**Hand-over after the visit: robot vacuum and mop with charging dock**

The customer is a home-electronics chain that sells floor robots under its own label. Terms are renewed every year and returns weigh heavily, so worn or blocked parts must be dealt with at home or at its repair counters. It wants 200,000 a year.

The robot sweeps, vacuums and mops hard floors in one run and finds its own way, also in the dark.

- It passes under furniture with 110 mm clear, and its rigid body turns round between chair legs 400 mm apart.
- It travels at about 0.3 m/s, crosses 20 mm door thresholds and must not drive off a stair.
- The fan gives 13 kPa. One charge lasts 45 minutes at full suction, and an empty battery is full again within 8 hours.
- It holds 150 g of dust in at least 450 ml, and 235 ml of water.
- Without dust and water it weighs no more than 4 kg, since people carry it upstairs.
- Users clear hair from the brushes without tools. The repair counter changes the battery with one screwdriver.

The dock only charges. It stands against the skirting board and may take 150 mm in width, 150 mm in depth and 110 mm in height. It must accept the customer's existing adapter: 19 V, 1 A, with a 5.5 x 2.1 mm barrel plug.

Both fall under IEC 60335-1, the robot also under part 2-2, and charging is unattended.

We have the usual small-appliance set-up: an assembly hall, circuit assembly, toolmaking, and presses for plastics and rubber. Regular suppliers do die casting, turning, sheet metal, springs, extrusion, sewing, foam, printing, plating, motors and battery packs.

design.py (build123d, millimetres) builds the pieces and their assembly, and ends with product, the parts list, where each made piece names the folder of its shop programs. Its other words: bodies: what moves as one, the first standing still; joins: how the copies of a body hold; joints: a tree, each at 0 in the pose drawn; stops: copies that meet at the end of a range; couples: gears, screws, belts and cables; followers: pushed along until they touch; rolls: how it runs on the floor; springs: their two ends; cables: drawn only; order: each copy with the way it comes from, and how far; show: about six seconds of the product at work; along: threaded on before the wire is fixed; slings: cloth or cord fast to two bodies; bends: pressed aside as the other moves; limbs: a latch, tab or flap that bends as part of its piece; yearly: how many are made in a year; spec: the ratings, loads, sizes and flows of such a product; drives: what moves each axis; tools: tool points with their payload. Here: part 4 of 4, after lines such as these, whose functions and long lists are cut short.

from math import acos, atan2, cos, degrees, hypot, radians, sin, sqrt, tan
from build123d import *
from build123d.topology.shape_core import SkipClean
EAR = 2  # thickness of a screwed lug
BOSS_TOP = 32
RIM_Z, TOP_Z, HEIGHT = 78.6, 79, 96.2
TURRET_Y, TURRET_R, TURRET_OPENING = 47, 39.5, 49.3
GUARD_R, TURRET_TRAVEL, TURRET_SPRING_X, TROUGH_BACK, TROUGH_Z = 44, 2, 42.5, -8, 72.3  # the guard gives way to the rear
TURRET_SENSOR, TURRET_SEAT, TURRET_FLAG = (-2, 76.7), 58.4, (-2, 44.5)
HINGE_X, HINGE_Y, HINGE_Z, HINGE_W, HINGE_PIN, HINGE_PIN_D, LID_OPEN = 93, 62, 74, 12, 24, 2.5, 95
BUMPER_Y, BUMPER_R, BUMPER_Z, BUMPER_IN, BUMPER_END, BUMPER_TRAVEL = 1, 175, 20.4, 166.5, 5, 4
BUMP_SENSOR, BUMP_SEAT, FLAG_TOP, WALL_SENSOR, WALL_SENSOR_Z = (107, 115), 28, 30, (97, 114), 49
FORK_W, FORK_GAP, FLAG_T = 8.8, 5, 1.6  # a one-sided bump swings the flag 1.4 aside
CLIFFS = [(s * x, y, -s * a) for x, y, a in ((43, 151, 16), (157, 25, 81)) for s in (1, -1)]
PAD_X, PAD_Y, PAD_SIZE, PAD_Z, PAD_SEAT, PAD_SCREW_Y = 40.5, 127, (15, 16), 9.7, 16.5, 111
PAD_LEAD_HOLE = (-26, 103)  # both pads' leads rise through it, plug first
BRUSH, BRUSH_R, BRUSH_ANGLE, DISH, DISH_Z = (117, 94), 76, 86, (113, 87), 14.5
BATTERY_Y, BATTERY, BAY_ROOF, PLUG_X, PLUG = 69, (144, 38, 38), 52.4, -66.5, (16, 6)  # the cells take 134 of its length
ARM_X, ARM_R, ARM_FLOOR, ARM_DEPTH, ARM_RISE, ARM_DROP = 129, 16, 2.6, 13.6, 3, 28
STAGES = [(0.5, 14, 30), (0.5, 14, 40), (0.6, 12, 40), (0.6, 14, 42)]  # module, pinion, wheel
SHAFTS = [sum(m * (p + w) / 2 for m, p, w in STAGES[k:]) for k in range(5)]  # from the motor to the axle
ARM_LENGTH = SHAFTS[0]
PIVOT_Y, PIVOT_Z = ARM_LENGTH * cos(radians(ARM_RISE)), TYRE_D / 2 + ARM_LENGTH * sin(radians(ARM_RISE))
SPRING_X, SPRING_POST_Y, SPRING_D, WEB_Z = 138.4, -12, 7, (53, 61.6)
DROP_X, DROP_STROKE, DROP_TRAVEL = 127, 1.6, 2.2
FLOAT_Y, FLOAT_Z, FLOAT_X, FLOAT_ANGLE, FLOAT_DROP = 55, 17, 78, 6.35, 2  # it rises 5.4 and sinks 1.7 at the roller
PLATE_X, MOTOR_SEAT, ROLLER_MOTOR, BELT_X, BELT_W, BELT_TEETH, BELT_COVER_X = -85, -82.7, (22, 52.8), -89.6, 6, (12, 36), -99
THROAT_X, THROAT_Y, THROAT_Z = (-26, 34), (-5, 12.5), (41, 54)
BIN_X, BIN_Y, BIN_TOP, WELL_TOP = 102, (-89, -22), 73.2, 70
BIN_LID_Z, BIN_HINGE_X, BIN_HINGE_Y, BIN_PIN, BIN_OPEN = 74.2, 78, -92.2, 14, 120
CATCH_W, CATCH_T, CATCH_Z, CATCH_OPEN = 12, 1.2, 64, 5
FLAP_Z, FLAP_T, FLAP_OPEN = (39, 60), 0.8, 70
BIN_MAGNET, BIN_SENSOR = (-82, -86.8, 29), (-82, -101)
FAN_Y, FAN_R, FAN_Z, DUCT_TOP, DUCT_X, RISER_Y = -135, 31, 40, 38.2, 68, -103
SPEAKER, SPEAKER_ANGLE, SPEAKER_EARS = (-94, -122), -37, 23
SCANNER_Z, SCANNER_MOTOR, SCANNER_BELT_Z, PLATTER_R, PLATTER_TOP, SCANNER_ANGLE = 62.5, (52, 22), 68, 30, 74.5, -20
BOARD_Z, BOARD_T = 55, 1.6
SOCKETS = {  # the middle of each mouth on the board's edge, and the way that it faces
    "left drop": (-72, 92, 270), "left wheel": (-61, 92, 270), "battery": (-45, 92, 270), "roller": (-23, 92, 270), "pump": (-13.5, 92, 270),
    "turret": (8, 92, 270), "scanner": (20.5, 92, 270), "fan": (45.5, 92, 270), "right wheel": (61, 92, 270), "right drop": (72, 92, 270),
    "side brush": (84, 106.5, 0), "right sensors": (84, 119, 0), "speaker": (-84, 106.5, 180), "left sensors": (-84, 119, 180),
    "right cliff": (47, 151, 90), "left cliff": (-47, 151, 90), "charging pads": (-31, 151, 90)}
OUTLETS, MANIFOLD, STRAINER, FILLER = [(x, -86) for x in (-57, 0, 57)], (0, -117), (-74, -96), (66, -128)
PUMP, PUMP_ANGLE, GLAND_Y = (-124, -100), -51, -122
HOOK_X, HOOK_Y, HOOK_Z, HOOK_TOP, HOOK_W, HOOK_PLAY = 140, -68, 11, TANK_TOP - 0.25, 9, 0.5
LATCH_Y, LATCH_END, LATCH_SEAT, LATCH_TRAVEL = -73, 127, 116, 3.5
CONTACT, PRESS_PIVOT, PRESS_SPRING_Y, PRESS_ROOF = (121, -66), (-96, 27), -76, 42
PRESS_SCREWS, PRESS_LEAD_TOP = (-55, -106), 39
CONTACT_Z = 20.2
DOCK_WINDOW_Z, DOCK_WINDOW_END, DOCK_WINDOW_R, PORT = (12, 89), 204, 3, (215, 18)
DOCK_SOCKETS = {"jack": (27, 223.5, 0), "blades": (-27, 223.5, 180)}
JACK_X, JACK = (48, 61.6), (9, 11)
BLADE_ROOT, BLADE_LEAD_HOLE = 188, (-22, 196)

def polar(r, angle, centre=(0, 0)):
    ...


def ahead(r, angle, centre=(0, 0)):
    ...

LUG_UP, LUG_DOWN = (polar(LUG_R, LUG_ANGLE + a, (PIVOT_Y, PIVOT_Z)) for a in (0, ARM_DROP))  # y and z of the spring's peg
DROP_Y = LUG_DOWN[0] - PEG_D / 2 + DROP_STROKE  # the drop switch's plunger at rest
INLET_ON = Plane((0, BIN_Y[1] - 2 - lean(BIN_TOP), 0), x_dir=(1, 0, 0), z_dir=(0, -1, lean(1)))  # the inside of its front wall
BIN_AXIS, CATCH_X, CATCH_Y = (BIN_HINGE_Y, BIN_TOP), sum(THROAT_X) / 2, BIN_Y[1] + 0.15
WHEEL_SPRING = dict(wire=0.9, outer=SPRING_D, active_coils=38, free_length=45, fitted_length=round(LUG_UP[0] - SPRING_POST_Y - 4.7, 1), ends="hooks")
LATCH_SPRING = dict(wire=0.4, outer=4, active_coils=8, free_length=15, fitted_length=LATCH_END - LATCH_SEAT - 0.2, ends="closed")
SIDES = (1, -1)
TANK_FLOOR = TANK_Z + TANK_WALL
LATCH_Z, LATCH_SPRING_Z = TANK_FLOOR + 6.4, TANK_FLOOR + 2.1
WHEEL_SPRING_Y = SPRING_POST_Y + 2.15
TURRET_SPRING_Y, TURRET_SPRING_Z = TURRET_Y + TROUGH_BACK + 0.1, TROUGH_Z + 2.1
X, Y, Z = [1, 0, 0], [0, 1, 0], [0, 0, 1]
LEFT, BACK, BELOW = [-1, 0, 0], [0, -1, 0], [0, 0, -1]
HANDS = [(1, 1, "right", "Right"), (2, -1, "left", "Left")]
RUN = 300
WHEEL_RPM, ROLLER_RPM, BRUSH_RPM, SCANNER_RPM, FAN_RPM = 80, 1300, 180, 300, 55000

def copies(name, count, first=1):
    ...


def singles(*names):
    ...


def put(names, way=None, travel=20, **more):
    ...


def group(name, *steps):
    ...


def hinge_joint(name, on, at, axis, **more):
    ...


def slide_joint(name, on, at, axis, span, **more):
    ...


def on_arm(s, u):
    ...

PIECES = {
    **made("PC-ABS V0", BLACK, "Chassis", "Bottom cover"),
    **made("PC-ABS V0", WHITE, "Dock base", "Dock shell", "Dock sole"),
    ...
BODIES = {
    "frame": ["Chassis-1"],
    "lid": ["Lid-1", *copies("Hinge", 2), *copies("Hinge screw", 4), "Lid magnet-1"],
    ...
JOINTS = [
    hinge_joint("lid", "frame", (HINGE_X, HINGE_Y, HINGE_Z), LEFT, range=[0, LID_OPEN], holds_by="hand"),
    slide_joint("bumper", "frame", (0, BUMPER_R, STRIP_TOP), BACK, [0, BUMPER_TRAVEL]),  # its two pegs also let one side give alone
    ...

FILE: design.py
LIMBS = [
    {"name": "bin catch", "of": "Bin lid-1", "box": [[CATCH_X - CATCH_W, BIN_Y[1], CATCH_Z - 3], [CATCH_X + CATCH_W, BIN_Y[1] + 4, BIN_LID_Z]],
     "at": [CATCH_X, CATCH_Y + CATCH_T / 2, BIN_LID_Z], "axis": X, "range": [0, CATCH_OPEN]},
    {"name": "inlet flap", "of": "Inlet flap-1", "box": [[THROAT_X[0] - 3, FLAP_Z[0] - 1, -1], [THROAT_X[1] + 3, THROAT_Z[1] + 1, 2]],
     "at": list(INLET_ON.from_local_coords((CATCH_X, THROAT_Z[1] + 1, FLAP_T / 2))), "axis": LEFT, "range": [0, FLAP_OPEN]},
]
STOPS = [
    {"joint": "lid", "at": 0, "between": ["Lid-1", "Top shell-1"]}, {"joint": "lid", "at": LID_OPEN, "between": ["Hinge-1", "Top shell-1"]},
    *[{"joint": "bumper", "at": at, "between": ["Bumper strip-1", "Chassis-1"]} for at in (0, BUMPER_TRAVEL)],
    *[{"joint": "turret", "at": at, "between": ["Turret guard-1", "Top shell-1"]} for at in (0, TURRET_TRAVEL)],
    {"joint": "bin lid", "at": 0, "between": ["Bin gasket-1", "Bin-1"]}, {"joint": "bin lid", "at": BIN_OPEN, "between": ["Bin lid-1", "Bin-1"]},
    {"joint": "roller frame", "at": -FLOAT_DROP, "between": ["Roller frame-1", "Bottom cover-1"]}, {"joint": "roller frame", "at": FLOAT_ANGLE, "between": ["Roller frame-1", "Chassis-1"]},
    {"joint": "bin", "at": 0, "between": ["Bin-1", "Chassis-1"]}, {"joint": "tank", "at": 0, "between": ["Tank tub-1", "Bottom cover-1"]},
]
COUPLES = [
    {"follows": "roller motor", "drive": "roller", "between": ["Motor pulley-1", "Roller pulley-1"], "belt": "Roller belt-1"},
    {"follows": "scanner motor", "drive": "scanner", "between": ["Scanner pulley-1", "Scanner platter-1"], "belt": "Scanner belt-1"},
]
DRIVES = [
    {"joint": "roller", "by": ["Roller motor-1", "Roller rotor-1"], "rated": 0.05, "peak": 0.15, "speed": 6 * ROLLER_RPM},
    {"joint": "side brush", "by": ["Side gearmotor-1", "Side output-1"], "rated": 0.03, "peak": 0.1, "speed": 6 * BRUSH_RPM},
    {"joint": "scanner", "by": ["Scanner motor-1", "Scanner rotor-1"], "rated": 0.004, "peak": 0.012, "speed": 6 * SCANNER_RPM},
    {"joint": "fan", "by": ["Fan-1", "Impeller-1"], "rated": 0.007, "peak": 0.011, "speed": 6 * FAN_RPM},
]
JOINS = [
    ["Muffler-1", "Top shell-1", "glue"], ["Front window-1", "Bumper-1", "glue"], ["Side window-1", "Bumper-1", "glue"],
    *[[name, "Chassis-1", "snap"] for name in (*copies("Cliff sensor", 4), "Battery plug-1")], ["Lid magnet-1", "Lid-1", "glue"], ["Lid magnet-2", "Top shell-1", "glue"],
    ["Caster pin-1", "Caster fork-1", "snap"], ["Caster stem-1", "Caster fork-1", "press"],
    ["Roller guard-1", "Roller frame-1", "snap"], ["Scraper-1", "Roller guard-1", "glue"], ["Bellows-1", "Roller frame-1", "glue"],
    ["Bellows-1", "Chassis-1", "glue"], ["Bellows keeper-1", "Chassis-1", "glue"],
    ["Motor pulley-1", "Roller rotor-1", "press"], ["Drive bearing outer-1", "Roller frame-1", "press"], ["Drive bearing inner-1", "Roller pulley-1", "press"],
    ["Roller vanes-1", "Roller tube-1", "overmould"], ["Drive cap-1", "Roller tube-1", "glue"], ["Idle cap-1", "Roller tube-1", "glue"],
    ["Idle bearing inner-1", "Idle cap-1", "press"], ["Idle bearing outer-1", "Bearing block-1", "press"],
    ["Brush hub-1", "Side output-1", "snap"], *[["Brush hub-1", name, "overmould"] for name in copies("Bristle tuft", 3)],
    ["Bin gasket-1", "Bin lid-1", "glue"], ["Inlet flap-1", "Bin-1", "glue"], ["Bin magnet-1", "Bin-1", "glue"],
    ["Filter-1", "Bin-1", "snap"], ["Filter gasket-1", "Filter-1", "glue"], ["Fan gasket-1", "Fan duct-1", "glue"],
    ["Fan duct-1", "Chassis-1", "glue"],  # a bead of sealant along its rim; two screws hold it
    ["Scanner bearing inner-1", "Scanner base-1", "glue"], ["Scanner bearing outer-1", "Scanner platter-1", "glue"], ["Fixed coil-1", "Scanner base-1", "glue"],
    ["Turning coil-1", "Scanner platter-1", "glue"], ["Scanner pulley-1", "Scanner rotor-1", "press"],
    *[[name, "Main board-1", "solder"] for name in copies("Key switch", 2)], ["Battery foam-1", "Battery-1", "glue"],
    ["Tank top-1", "Tank tub-1", "weld"], ["Filler plug-1", "Tank top-1", "snap"], *[["Hose gland-1", name, "glue"] for name in singles("Tank tub", "Tank top")],
    *[[name, "Tank tub-1", "glue"] for name in (*copies("Outlet", 3), "Manifold-1", "Strainer-1")], ["Pad pocket-1", "Mop pad-1", "sew"],
    *[[name, "Dock base-1", "glue"] for name in (*copies("Dock foot", 4), "Dock jack-1")],
]
SPRINGS, FOLLOWERS, MODULES = [], [], []
for k, s, side, Side in HANDS:
    arm, wheel, cover, casing, out, inward = f"{side} arm", f"{side} wheel", f"{Side} arm cover-1", f"{Side} casing-1", [s, 0, 0], [-s, 0, 0]
    pins, inner_bush, outer_bush = copies("Gear pin", 3, 3 * k - 2), f"Axle bush-{k}", f"Outer bush-{k}"
    arm_screws, motor_screws = copies("Arm screw", 4, 4 * k - 3), copies("Wheel motor screw", 2, 2 * k - 1)
    train = [f"{side} motor", f"{side} first gear", f"{side} second gear", f"{side} third gear", wheel]
    gears = [f"{name}-{k}" for name in ("Motor pinion", "First gear", "Second gear", "Third gear", "Axle gear")]
    BODIES |= {arm: [f"Wheel arm-{k}", cover, f"Wheel motor-{k}", inner_bush, outer_bush, *pins, *arm_screws, *motor_screws],
               **{body: [name] for body, name in zip(train, gears)},
               f"{side} drop switch": [f"Drop plunger-{k}"], f"{side} latch": [f"Tank latch-{k}"], f"{side} press lever": [f"Press lever-{k}", f"Contact rivet-{k}"]}
    BODIES[train[0]].append(f"Wheel rotor-{k}")
    BODIES[wheel] += [f"Axle-{k}", f"Wheel hub-{k}", f"Tyre-{k}"]
    JOINTS += [hinge_joint(arm, "frame", on_arm(s, ARM_LENGTH), X, range=[0, ARM_DROP], lifted=True),
               *[hinge_joint(body, arm, on_arm(s, u), LEFT) for body, u in zip(train, SHAFTS)],
               slide_joint(f"{side} drop switch", "frame", (s * DROP_X, DROP_Y - 4, LUG_DOWN[1]), BACK, [0, DROP_TRAVEL]),
               slide_joint(f"{side} latch", "tank", (s * HOOK_X, LATCH_Y, LATCH_Z), inward, [0, LATCH_TRAVEL]),
               hinge_joint(f"{side} press lever", "frame", (s * CONTACT[0], *PRESS_PIVOT), X, range=[-2, 4], after={"tank": 135})]
    STOPS += [{"joint": arm, "at": at, "between": [cover, casing]} for at in (0, ARM_DROP)]
    STOPS += [{"joint": f"{side} latch", "at": at, "between": [f"Tank latch-{k}", "Tank tub-1"]} for at in (0, LATCH_TRAVEL)]
    STOPS += [{"joint": f"{side} press lever", "at": at, "between": [f"Press lever-{k}", other]} for at, other in ((-2, "Chassis-1"), (4, f"Press cap-{k}"))]
    COUPLES += [{"follows": train[n], "drive": train[n + 1], "ratio": -STAGES[n][2] / STAGES[n][1], "between": gears[n:n + 2]} for n in (3, 2, 1, 0)]
    DRIVES.append({"joint": wheel, "by": [f"Wheel motor-{k}", f"Wheel rotor-{k}"], "rated": 0.1, "peak": 0.6, "speed": 6 * WHEEL_RPM})
    FOLLOWERS.append({"joint": f"{side} drop switch", "between": [f"Drop plunger-{k}", cover], "toward": -1})
    JOINS += [*[[name, f"Wheel arm-{k}", "press"] for name in (*pins, inner_bush)], [outer_bush, cover, "press"], [gears[0], f"Wheel rotor-{k}", "press"],
              [gears[4], f"Axle-{k}", "press"], [f"Wheel hub-{k}", f"Axle-{k}", "press"], [f"Tyre-{k}", f"Wheel hub-{k}", "overmould"], [f"Bin pin-{k}", "Bin-1", "press"],
              [f"Contact rivet-{k}", f"Press lever-{k}", "press"], [f"Contact rivet-{k + 2}", "Tank top-1", "press"],
              [f"Hook tape-{k}", "Tank tub-1", "glue"], [f"Hook tape-{k}", "Mop pad-1", "sew"]]  # the pad peels off between hooks and loops
    SPRINGS += [
        {"copy": f"Wheel spring-{k}", "from": ["frame", [s * SPRING_X, WHEEL_SPRING_Y, LUG_UP[1]]], "to": [arm, [s * SPRING_X, WHEEL_SPRING_Y + WHEEL_SPRING["fitted_length"], LUG_UP[1]]]},
        {"copy": f"Turret spring-{k}", "from": ["frame", [s * TURRET_SPRING_X, TURRET_SPRING_Y, TURRET_SPRING_Z]],
         "to": ["turret", [s * TURRET_SPRING_X, TURRET_SPRING_Y + LATCH_SPRING["fitted_length"], TURRET_SPRING_Z]]},
        {"copy": f"Latch spring-{k}", "from": ["tank", [s * (LATCH_SEAT + 0.1), LATCH_Y, LATCH_SPRING_Z]], "to": [f"{side} latch", [s * (LATCH_END - 0.1), LATCH_Y, LATCH_SPRING_Z]]},
        {"copy": f"Press spring-{k}", "from": ["frame", [s * CONTACT[0], PRESS_SPRING_Y, PRESS_ROOF]], "to": [f"{side} press lever", [s * CONTACT[0], PRESS_SPRING_Y, PRESS_PIVOT[1] + 1.5]]}]
    MODULES += [
        group(f"{side} tyre", put(f"Wheel hub-{k}"), put(f"Tyre-{k}", in_place="poured"), put(f"Axle-{k}", inward, 40)),
        group(f"{side} cover", put(cover), put(outer_bush, out)),
        group(arm, put(f"Wheel arm-{k}"), put(inner_bush, inward), put([f"Wheel motor-{k}", f"Wheel rotor-{k}"], inward, 40), put(motor_screws, out), put(pins, out),
              put(gears[0], out), put(gears[1], out), put(gears[3], out), put(gears[2], out), put(f"@{side} tyre", inward, 40), put(gears[4], out),
              put(f"@{side} cover", out, 30), put(arm_screws, out)),
        group(f"{side} casing", put(casing), put([f"Drop switch-{k}", f"Drop plunger-{k}"], BELOW, 60), put(f"Drop switch screw-{k}", BELOW, 60)),
        group(f"{side} lever", put(f"Press lever-{k}"), put(f"Contact rivet-{k}", BELOW))]

BUILD = [
    put("Chassis-1"),
    put([*copies("Cliff sensor", 4), *copies("Bump sensor", 2), *copies("Bumper leaf", 2), *singles("Battery plug", "Turret sensor", "Bin sensor")], Z, 60),
    put([*copies("Bump sensor screw", 2), *copies("Leaf screw", 2), *singles("Turret sensor screw", "Bin sensor screw")], Z, 60),
    put(copies("Charging pad", 2), BELOW), put(copies("Pad screw", 2), BELOW), put("@caster", BELOW, 45), put("Caster clip-1", LEFT, 8),
    *[step for _, _, side, _ in HANDS for step in (put(f"@{side} arm", Z, 80), put(f"@{side} casing", Z, 60), put(f"@{side} lever", Z, 60))],
    put([*copies("Casing screw", 6), *copies("Wheel spring", 2), *copies("Press spring", 2)], Z, 55), put(copies("Press cap", 2), Z, 55),
    put([*singles("Side gearmotor", "Side output")], Z, 65), put(singles("Fan duct", "Speaker", "Wall sensor"), Z, 55),
    put([*copies("Cap screw", 4), *copies("Gearmotor screw", 2), *copies("Duct screw", 2), *copies("Speaker screw", 2), "Wall sensor screw-1", "Fan gasket-1"], Z, 55),
    put(singles("Fan", "Impeller"), Z, 40), put(copies("Fan screw", 3), Z, 40),
    put("@roller module", BELOW, 70), put("Bellows-1", Z, 40), put("Bellows keeper-1", Z, 30),
    put("@board", Z, 25), put(copies("Board screw", 4), Z, 30), put("@scanner", Z, 30), put(copies("Scanner screw", 4), Z, 40),
    put("@bin", Z, 60), put("@top", Z, 80), put(copies("Shell screw", 8), BELOW, 80),
    put("@bumper", Y, 190), put("Bumper strip-1", BELOW, 35), put(copies("Strip screw", 7), BELOW, 30),
    put("@battery", BELOW, 60), put("Bottom cover-1", BELOW, 25), put(copies("Cover screw", 6), BELOW, 25), put("@brush", BELOW),
]
ORDER = [
    *MODULES,
    group("caster roller", put("Caster roller-1"), put("Caster pin-1", X, 30)),
    group("caster", put("Caster fork-1"), put("Caster stem-1", BELOW, 45), put("@caster roller", BELOW, 30)),
    group("roller", put("Roller tube-1"), put("Roller vanes-1", in_place="poured"), put("Drive cap-1", LEFT), put("Idle cap-1", X),
          put(singles("Idle bearing inner", "Idle bearing outer"), X), put("Bearing block-1", X)),
    group("guard", put("Roller guard-1"), put("Scraper-1", BELOW)),
    group("roller module", put("Roller frame-1"), put(singles("Drive bearing inner", "Drive bearing outer"), LEFT, 30), put("Roller pulley-1", LEFT, 35),
          put(singles("Roller motor", "Roller rotor"), path=[[3, 0, 0], [11.4, 3.4, 0], [0, 0, 40]]), put(copies("Roller motor screw", 2), LEFT), put("Motor pulley-1", LEFT),
          put("Roller belt-1", in_place="wound"), put("Belt cover-1", LEFT, 25), put(copies("Belt cover screw", 2), LEFT), put("@roller", path=[[5, 0, 0], [0, 0, -40]]), put("@guard", BELOW)),
    group("scanner head", put("Scanner platter-1"), put("Turning coil-1", BELOW), put("Ranger-1", Z), put("Scanner hood-1", Z, 30), put(copies("Head screw", 4), BELOW)),
    group("scanner", put("Scanner base-1"), put("Fixed coil-1", BELOW), put(singles("Scanner bearing inner", "Scanner bearing outer"), Z), put(singles("Scanner motor", "Scanner rotor"), BELOW),
          put(copies("Scanner motor screw", 2), Z), put("Scanner pulley-1", Z), put("@scanner head", Z), put("Scanner belt-1", in_place="wound")),
    group("board", put("Main board-1"), put(copies("Key switch", 2), Z)),
    group("lid", put("Lid-1"), put("Lid magnet-1", BELOW)),
    group("top", put("Top shell-1"), put("Muffler-1", Y, 60), put(copies("Turret spring", 2), Z), put("Turret guard-1", Z, 30), put(copies("Guard screw", 3), BELOW),
          put(["Key mat-1", "Lid magnet-2"], Z, 25), put("@lid", Z, 45), put(copies("Hinge", 2), BELOW, 30), put(copies("Hinge screw", 4), BELOW, 30),
          *[put(f"Hinge pin-{k}", path=[[-s * ((HINGE_W + HINGE_PIN) / 2 + 2), 0, 0], [0, 0, 15]]) for k, s, _, _ in HANDS],
          put("Front panel-1", Z, 35), put(copies("Deck screw", 6), BELOW)),
    group("bumper", put("Bumper-1"), put("Front window-1", BACK), put("Side window-1", LEFT)),
    group("battery", put("Battery-1"), put("Battery foam-1", Z)),
    group("brush", put(copies("Bristle tuft", 3)), put("Brush hub-1", in_place="poured")),
    group("bin lid", put("Bin lid-1"), put("Bin gasket-1", BELOW)),
    group("bin", put("Bin-1"), put("Filter-1", BACK), put("Filter gasket-1", BACK), put("Bin magnet-1", Z, 55), put("Inlet flap-1", path=[[0, -10, 0], [0, 0, 40]]),
          put("@bin lid", Z), *[put(f"Bin pin-{k}", [s, 0, 0], 35) for k, s, _, _ in HANDS]),
    group("tank top", put("Tank top-1"), put([*copies("Contact rivet", 2, 3), "Filler plug-1"], Z)),
    group("mop", put("Mop pad-1"), put("Pad pocket-1", Z)),
    group("tank", put("Tank tub-1"), put([*copies("Outlet", 3), *singles("Manifold", "Strainer", "Pump", "Hose gland", "Tail roller"), *copies("Tank latch", 2)], Z),
          put(copies("Latch spring", 2), Z), put("@tank top", Z), put(copies("Hook tape", 2), BELOW), put("@mop", Y, 140)),
    group("dock", put("Dock base-1"), put([*copies("Dock blade", 2), *copies("Dock foot", 4)], BELOW), put(copies("Blade screw", 2), BELOW), put(singles("Dock board", "Dock jack"), Z, 80),
          put("Beacon baffle-1", Z, 30), put(copies("Dock board screw", 2), Z, 35), put("Dock window-1", Z, 90), put("Dock shell-1", Z, 95), put(copies("Dock screw", 2), BELOW, 95),
          put("Dock sole-1", BELOW), put(copies("Sole screw", 4), BELOW)),
    group("robot", *BUILD),
    # With both latches squeezed, tank and robot slide together
    put("@tank"), put("@robot", Y, 140, aside={f"Tank latch-{k}": [-s * LATCH_TRAVEL, 0, 0] for k, s, _, _ in HANDS}), put("@dock", Y, 75),
]


def cable(d, finish, *points, on="frame"):
    """Through the points, each heading from the one before it to the one after; a point may name its body first."""
    places = [Vector(p[-3:]) for p in points]
    legs = [(b - a).normalized() for a, b in zip(places, places[1:])]
    ways = [(a + b).normalized() for a, b in zip(legs[:1] + legs, legs + legs[-1:])]
    return {"d": d, "finish": finish, "through": [[p[0] if len(p) > 3 else on, [round(v, 2) for v in place], [round(v, 3) for v in way]] for p, place, way in zip(points, places, ways)]}


def pair(*points, on="frame"):
    """A red and a black lead, side by side."""
    places = [Vector(p[-3], p[-2]) for p in points]
    across = [(b - a).normalized().cross(Vector(0, 0, 0.65)) for a, b in zip(places[:1] + places, places[1:] + places[-1:])]
    return [cable(1.2, finish, *[(*p[:-3], *(Vector(p[-3:]) + shift * s)) for p, shift in zip(points, across)], on=on) for s, finish in ((1, RED), (-1, SLEEVE))]


def plugged(socket, aside=0):
    """A cable's last two points, straight into its socket; both boards lie at one height."""
    x, y, way = (SOCKETS | DOCK_SOCKETS)[socket]
    mouth = polar(aside, way + 90, (x, y))
    return [(*polar(out, way, mouth), BOARD_Z + BOARD_T + 2.6) for out in (3, -1.5)]


def sided(s, *points):
    return [(*p[:-3], s * p[-3], *p[-2:]) for p in points]


def channel(z):
    """Forward between the bin well and a wheel casing."""
    return [(106.4, y, z) for y in (-48, -36, 20, 52)]

# Supply rails
#   Dock, 19 V 1 A: two leads from the jack to the dock board, and two to the blades. These carry only a 5 V probe through 10k until the board finds the robot's
#     own 10k across them; it then switches 19 V on, and off again over 1.2 A or when the robot leaves.
#   Charger: two leads from the charging pads, in the outer ways of a four-way plug, to a step-down controller on the main board, which holds 0.8 A and then 16.8 V, and draws 0.9 A at most.
#     It runs from the dock alone, and the dock turns the power switch on, so it starts the robot and revives a flat pack. The controller stops it by thermistor or taper current.
#   Battery, 14.4 V, 6 A running and 10 A peak: a blade plug in the bay's roof and a three-core lead with the thermistor, through a 10 A fuse and the power switch.
#     The power key or the dock turns that MOSFET on, and the controller holds it; when it is off, nothing is drawn.
#   5 V 3 A from a step-down converter: scanner motor, pump and audio, and the scanner's coil through a load switch.
#   3.3 V 0.8 A from a regulator: controller, mapping computer with its radio, inertial unit and dock receivers, and the sensors through a load switch.
# Drivers and inputs, all on the main board
#   Wheels: an H-bridge each, limited to 0.6 A, which gives the 0.6 N m for a 20 mm threshold; a five-way plug takes the motor and its Hall sensor. They have no brakes.
#   Roller (3 A peak, on push-on terminals), side brush, scanner motor and pump: a low-side MOSFET and a diode each; shunts sense jams of roller and side brush.
#   Fan, 3.8 A: four cores to its own driver (supply, return, speed command, speed signal). It runs only while the Hall switch finds the bin.
#   Scanner: power and data end at the fixed coil. Pump: two leads to the press levers' contacts, and two more inside the tank; a divider on them finds the tank.
#   Cliff, bump, turret, wall and bin sensors: three cores each to the controller's inputs; drop switches: two, on latching JST GH plugs, which fit no other socket. Speaker: class-D amplifier.
#   Plugs that must not be swapped differ in pitch: side brush 2.5, speaker 2, pump 1.5; scanner 2, side sensors 1.5.
#   At either key, or a dropped wheel, the controller stops all drives.
SLEEVE, RED, HOSE = "black rubber", "red plastic", "#9a9a9c plastic"
WATER_Z, GLAND_Z = TANK_FLOOR + 5, TANK_FLOOR + 7.6
PORTS = [[(*polar(out, PUMP_ANGLE, polar(s * 3, PUMP_ANGLE + 90, PUMP)), GLAND_Z) for out in (17, 19)] for s in SIDES]
PUMP_ENDS = [[(*polar(out, PUMP_ANGLE + 90, polar(-back, PUMP_ANGLE, PUMP)), TANK_FLOOR + 6) for out in (9, 6)] for back in (11, 13.5)]
CABLES = [
    cable(4, SLEEVE, (PLUG_X + PLUG[1] / 2, BATTERY_Y + 5, 59.2), (-58, 75, 59.2), (-48.5, 79.5, 59.2), *plugged("battery")),
    cable(3, SLEEVE, (17, FAN_Y, 65), (26, FAN_Y + 1, 65), (50, -120, 66), (72, -109, 66), (92, -101, 66), (104, -91, 66), (107.2, -74, 66), *channel(66),
          (104.6, 66, 65), (98, 74.5, 64), (86, 75.5, 63), (66, 74.5, 62), (54, 76, 60), (47, 82, 59.2), *plugged("fan")),
    *pair(("roller frame", MOTOR_SEAT + 40, 32, 57.5), ("roller frame", MOTOR_SEAT + 44, 32.5, 57.5), (-30, 42, 56.5), (-22, 54, 58.5), (-25, 66, 57), (-23, 78, 58.5), *plugged("roller")),
    *pair((BRUSH[0] - 8, BRUSH[1] + 2, 60), (BRUSH[0] - 9, BRUSH[1] + 2.4, 63), (102, 100, 65.5), (94, 105, 61), *plugged("side brush")),
    cable(2.6, SLEEVE, (6, TURRET_Y + 11, SCANNER_Z - 1.2), (7.5, TURRET_Y + 14, 59.4), (16, 74, 58.8), *plugged("scanner", -2)),
    *pair((SCANNER_MOTOR[0] - 4, SCANNER_MOTOR[1] - 8.3, 48), (45, 15, 45.5), (36, 24, 46.5), (29, 38, 55), (25, 56, 58.5), (24.5, 76, 59), *plugged("scanner", 4)),
    cable(1.4, SLEEVE, (TURRET_SENSOR[0] + FORK_W / 2, TURRET_SENSOR[1] + 5.5, 59.2), (5, 82.6, 59.2), (7.4, 85.4, 59.2), *plugged("turret")),
    *pair((*polar(-12, SPEAKER_ANGLE, SPEAKER), 60), (-104, -113.5, 63.5), (-106, -105, 66), *sided(-1, (107, -76, 66), *channel(66), (104, 82, 64), (100, 97, 61), (94, 105, 59.5)), *plugged("speaker")),
    cable(1.4, SLEEVE, (BIN_SENSOR[0], BIN_SENSOR[1] + 6, BOSS_TOP + EAR), (-82.5, -95, 40), (-92, -95.5, 50), (-103, -93, 55), *sided(-1, (107, -80, 55), *channel(56), (105, 78, 56), (104, 100, 57), (101, 116, 58), (94, 123, 59.2)),
          *plugged("left sensors", -4)),
    *pair(*[(*ahead(-r, -SCANNER_ANGLE, (0, TURRET_Y)), PLATTER_TOP + h) for r, h in ((0, 0), (0.6, 2.5), (4, 4.6), (8, 4.6))], on="scanner"),
    cable(1.4, SLEEVE, (WALL_SENSOR[0] + 9, WALL_SENSOR[1] + 4, 58), (102, 119, 58.5), (94, 123, 59.2), *plugged("right sensors", 4)),
    cable(4, HOSE, (STRAINER[0], STRAINER[1] - 7, WATER_Z), (STRAINER[0], STRAINER[1] - 10, WATER_Z), (-78.5, -115.5, 11.3), (-88, GLAND_Y + 3, GLAND_Z), (-101.5, GLAND_Y + 3, GLAND_Z),
          *PORTS[0][::-1], on="tank"),
    cable(4, HOSE, *PORTS[1], (-108, -122.8, GLAND_Z), (-101, GLAND_Y - 3, GLAND_Z), (-90, GLAND_Y - 3, GLAND_Z), (-55, -131, 11), (-14, -140, WATER_Z), (-4, -136, WATER_Z),
          *[(0, MANIFOLD[1] - out, WATER_Z) for out in (10, 7)], on="tank"),
    cable(4, HOSE, (0, MANIFOLD[1] + 7, WATER_Z), (0, OUTLETS[1][1] - 7, WATER_Z), on="tank"),
    cable(1, RED, *[(x, y, 11) for x, y in (CONTACT, (116, -63), (111, -60.8), (103, -60.5), (85, -60.5), (-85, -60.5), (-95, -60.5), (-103, -63), (-106, -76), (-116, -82))], *PUMP_ENDS[0], on="tank"),
    cable(1, SLEEVE, *[(-x, y, 12.5) for x, y in (CONTACT, (113, -67), (110, -73), (113, -79), (121, -80))], *PUMP_ENDS[1], on="tank"),
    *pair((JACK_X[0], PORT[0] + 2, PORT[1] + 3.5), (45.5, PORT[0] + 3, 23), (43, 221, 34), (38, 223.5, 52), (34, 223.5, 58), *plugged("jack"), on="dock"),
]
for k, s, side, _ in HANDS:
    arm, lever, sensors = f"{side} arm", f"{side} press lever", f"{side} sensors"
    (cliff_x, cliff_y, _), (far_x, far_y, _), pump_x, lead = CLIFFS[0], CLIFFS[2], SOCKETS["pump"][0], RED if s > 0 else SLEEVE
    (pad_x, pad_y), (blade_x, blade_y) = PAD_LEAD_HOLE, BLADE_LEAD_HOLE
    CABLES += [
        cable(2.4, SLEEVE, *sided(s, (arm, ARM_X - 33, PIVOT_Y, PIVOT_Z + 9.5), (arm, ARM_X - 38, PIVOT_Y, PIVOT_Z + 10), (83, 61, 53), (78, 72, 58), (72, 80, 59), (63, 84, 59.2)), *plugged(f"{side} wheel")),
        cable(1.4, SLEEVE, *sided(s, (DROP_X - 3, DROP_Y - 6, 69.5), (112, DROP_Y - 6, 69.5), (106, DROP_Y - 5, 69), (103.4, 52, 66), (102.5, 67, 61), (96, 75, 59), (82, 78, 59), (74, 84, 59.2)), *plugged(f"{side} drop")),
        cable(1.2, lead, *sided(s, (lever, *CONTACT, CONTACT_Z + 10), (CONTACT[0] - 0.8, CONTACT[1], 34), (CONTACT[0] - 5, CONTACT[1], PRESS_LEAD_TOP - 2), (CONTACT[0] - 10.5, CONTACT[1], PRESS_LEAD_TOP - 2),
                                (107.5, -63, 45), *channel(60), (104, 67, 58), (97, 73.5, 57), (86, 72, 57), (76, 58, 56.5), (62, 52.5, 56.5), (44, 52, 56.5), (30, 60, 56.5)),
              (pump_x + s * 4, 69, 56.5), (pump_x + s, 80, 59), *plugged("pump", s)),
        cable(1.4, SLEEVE, *sided(s, (cliff_x, cliff_y, 37), (cliff_x, cliff_y + 0.5, 41), (45.5, 156, 49), (47, 159, 54.5), (47, 157.5, 58.2)), *plugged(f"{side} cliff")),
        cable(1.4, SLEEVE, *sided(s, (far_x, far_y, 37), (far_x, far_y + 1, 41), (156, 34, 45), (153, 62, 45), (149.5, 75, 45), (138, 94, 45), (124, 111, 45), (108, 120, 45.5), (98, 120.5, 53), (92, 118.5, 58.5)),
              *plugged(sensors, -s)),
        cable(1.4, SLEEVE, *sided(s, (BUMP_SENSOR[0], BUMP_SENSOR[1] + 6, BUMP_SEAT + 3), (106.5, 121.5, 36), (103, 122, 46), (97, 119.5, 56), (92, 116.5, 58.8)), *plugged(sensors, -3 * s)),
        cable(1.2, lead, *sided(s, (PAD_X - 5.5, PAD_SCREW_Y - 3.5, PAD_SEAT), (PAD_X - 6, PAD_SCREW_Y - 6, 17)), (pad_x + 4.5 * s, pad_y, 18), (pad_x + s, pad_y, 24), (pad_x + s, pad_y + 3, 38),
              (-23 + s, 128, 51), (-27 + s, 150, 51), (-31 + 2 * s, 159, 53), (-31 + 3 * s, 158.5, 58), *plugged("charging pads", -3 * s)),
        cable(4, HOSE, *sided(s, *[(x, y, WATER_Z) for x, y in ((7, MANIFOLD[1]), (12, MANIFOLD[1]), (38, MANIFOLD[1]), (44, MANIFOLD[1]), (53, -113), (57, -104), (57, -99), (57, OUTLETS[2][1] - 7))]), on="tank"),
        cable(1.2, lead, *sided(s, (PAD_X - 3, BLADE_ROOT + 4.5, 4.3), (PAD_X - 4.5, BLADE_ROOT + 7.5, 3.6), (PAD_X - 8, blade_y, 3.4)),
              *[(x, blade_y, 3.4) for x in (26, 8, -9) if s > 0], (blade_x + 6.5 * s, blade_y, 3.4), (blade_x + 2.4 * s, blade_y, 3.8), (blade_x + s, blade_y, 9),
              (blade_x - 5 + s, blade_y + 2, 28), (-44 + s, 203, 46), (-46 + s, 215, 55), (-39, 223.5 + s, 59.2), *plugged("blades", -s), on="dock")]

product = {
    "name": "Robot vacuum and mop with charging dock",
    "yearly": 200000,
    "pieces": PIECES,
    "bodies": BODIES,
    "joins": JOINS,
    "joints": JOINTS,
    "limbs": LIMBS,
    "stops": STOPS,
    "couples": COUPLES,
    "followers": FOLLOWERS,
    "drives": DRIVES,
    "springs": SPRINGS,
    "slings": [["Bellows-1", "frame", "roller frame"]],  # a rubber sleeve that flexes as the frame floats
    "bends": [*[[name, "Bumper-1"] for name in copies("Bumper leaf", 2)],
              *[[name, other] for name in copies("Bristle tuft", 3) for other in ("Dock base-1", "Dock blade-1")]],
    "rolls": {"along": Y, "wheels": [["right wheel", "Tyre-1"], ["left wheel", "Tyre-2"], ["caster roller", "Caster roller-1"]]},
    "tools": [{"on": "Bin-1", "at": [0, sum(BIN_Y) / 2, 45], "payload_kg": 0.15}, {"on": "Tank tub-1", "at": [0, -110, 11], "payload_kg": 0.235}],
    "cables": CABLES,
    "order": ORDER,
    "show": [
        {"move": {"roll": -RUN, "dock": RUN, "scanner": 1440, "side brush": 1080, "roller": 2160, "fan": 7200}, "seconds": 1.8, "steady": True},
        {"move": {"roll": 0, "dock": 0, "scanner": 2880, "side brush": 2160, "roller": 4320, "fan": 14400}, "seconds": 1.8, "steady": True},
        {"move": {"lid": LID_OPEN}, "seconds": 0.6}, {"move": {"bin": 58}, "seconds": 0.5}, {"move": {"bin catch": CATCH_OPEN}, "seconds": 0.1}, {"move": {"bin lid": BIN_OPEN}, "seconds": 0.5},
        {"move": {"bin lid": 0}, "seconds": 0.4}, {"move": {"bin catch": 0}, "seconds": 0.1}, {"move": {"bin": 0}, "seconds": 0.4}, {"move": {"lid": 0}, "seconds": 0.5},
    ],
    "spec": {"size": [None, None, HEIGHT], "grams": 3290 + 175, "volts": 14.4, "watts": 75,
             "flows": [{"of": "air", "bar": 0.13, "in": [sum(THROAT_X) / 2, THROAT_Y[0] + 5, THROAT_Z[0] + 4], "out": [FAN_R + 6, FAN_Y - 20, FAN_Z + 8],
                        "open": {"inlet flap": FLAP_OPEN}, "bore": 12}]},
}
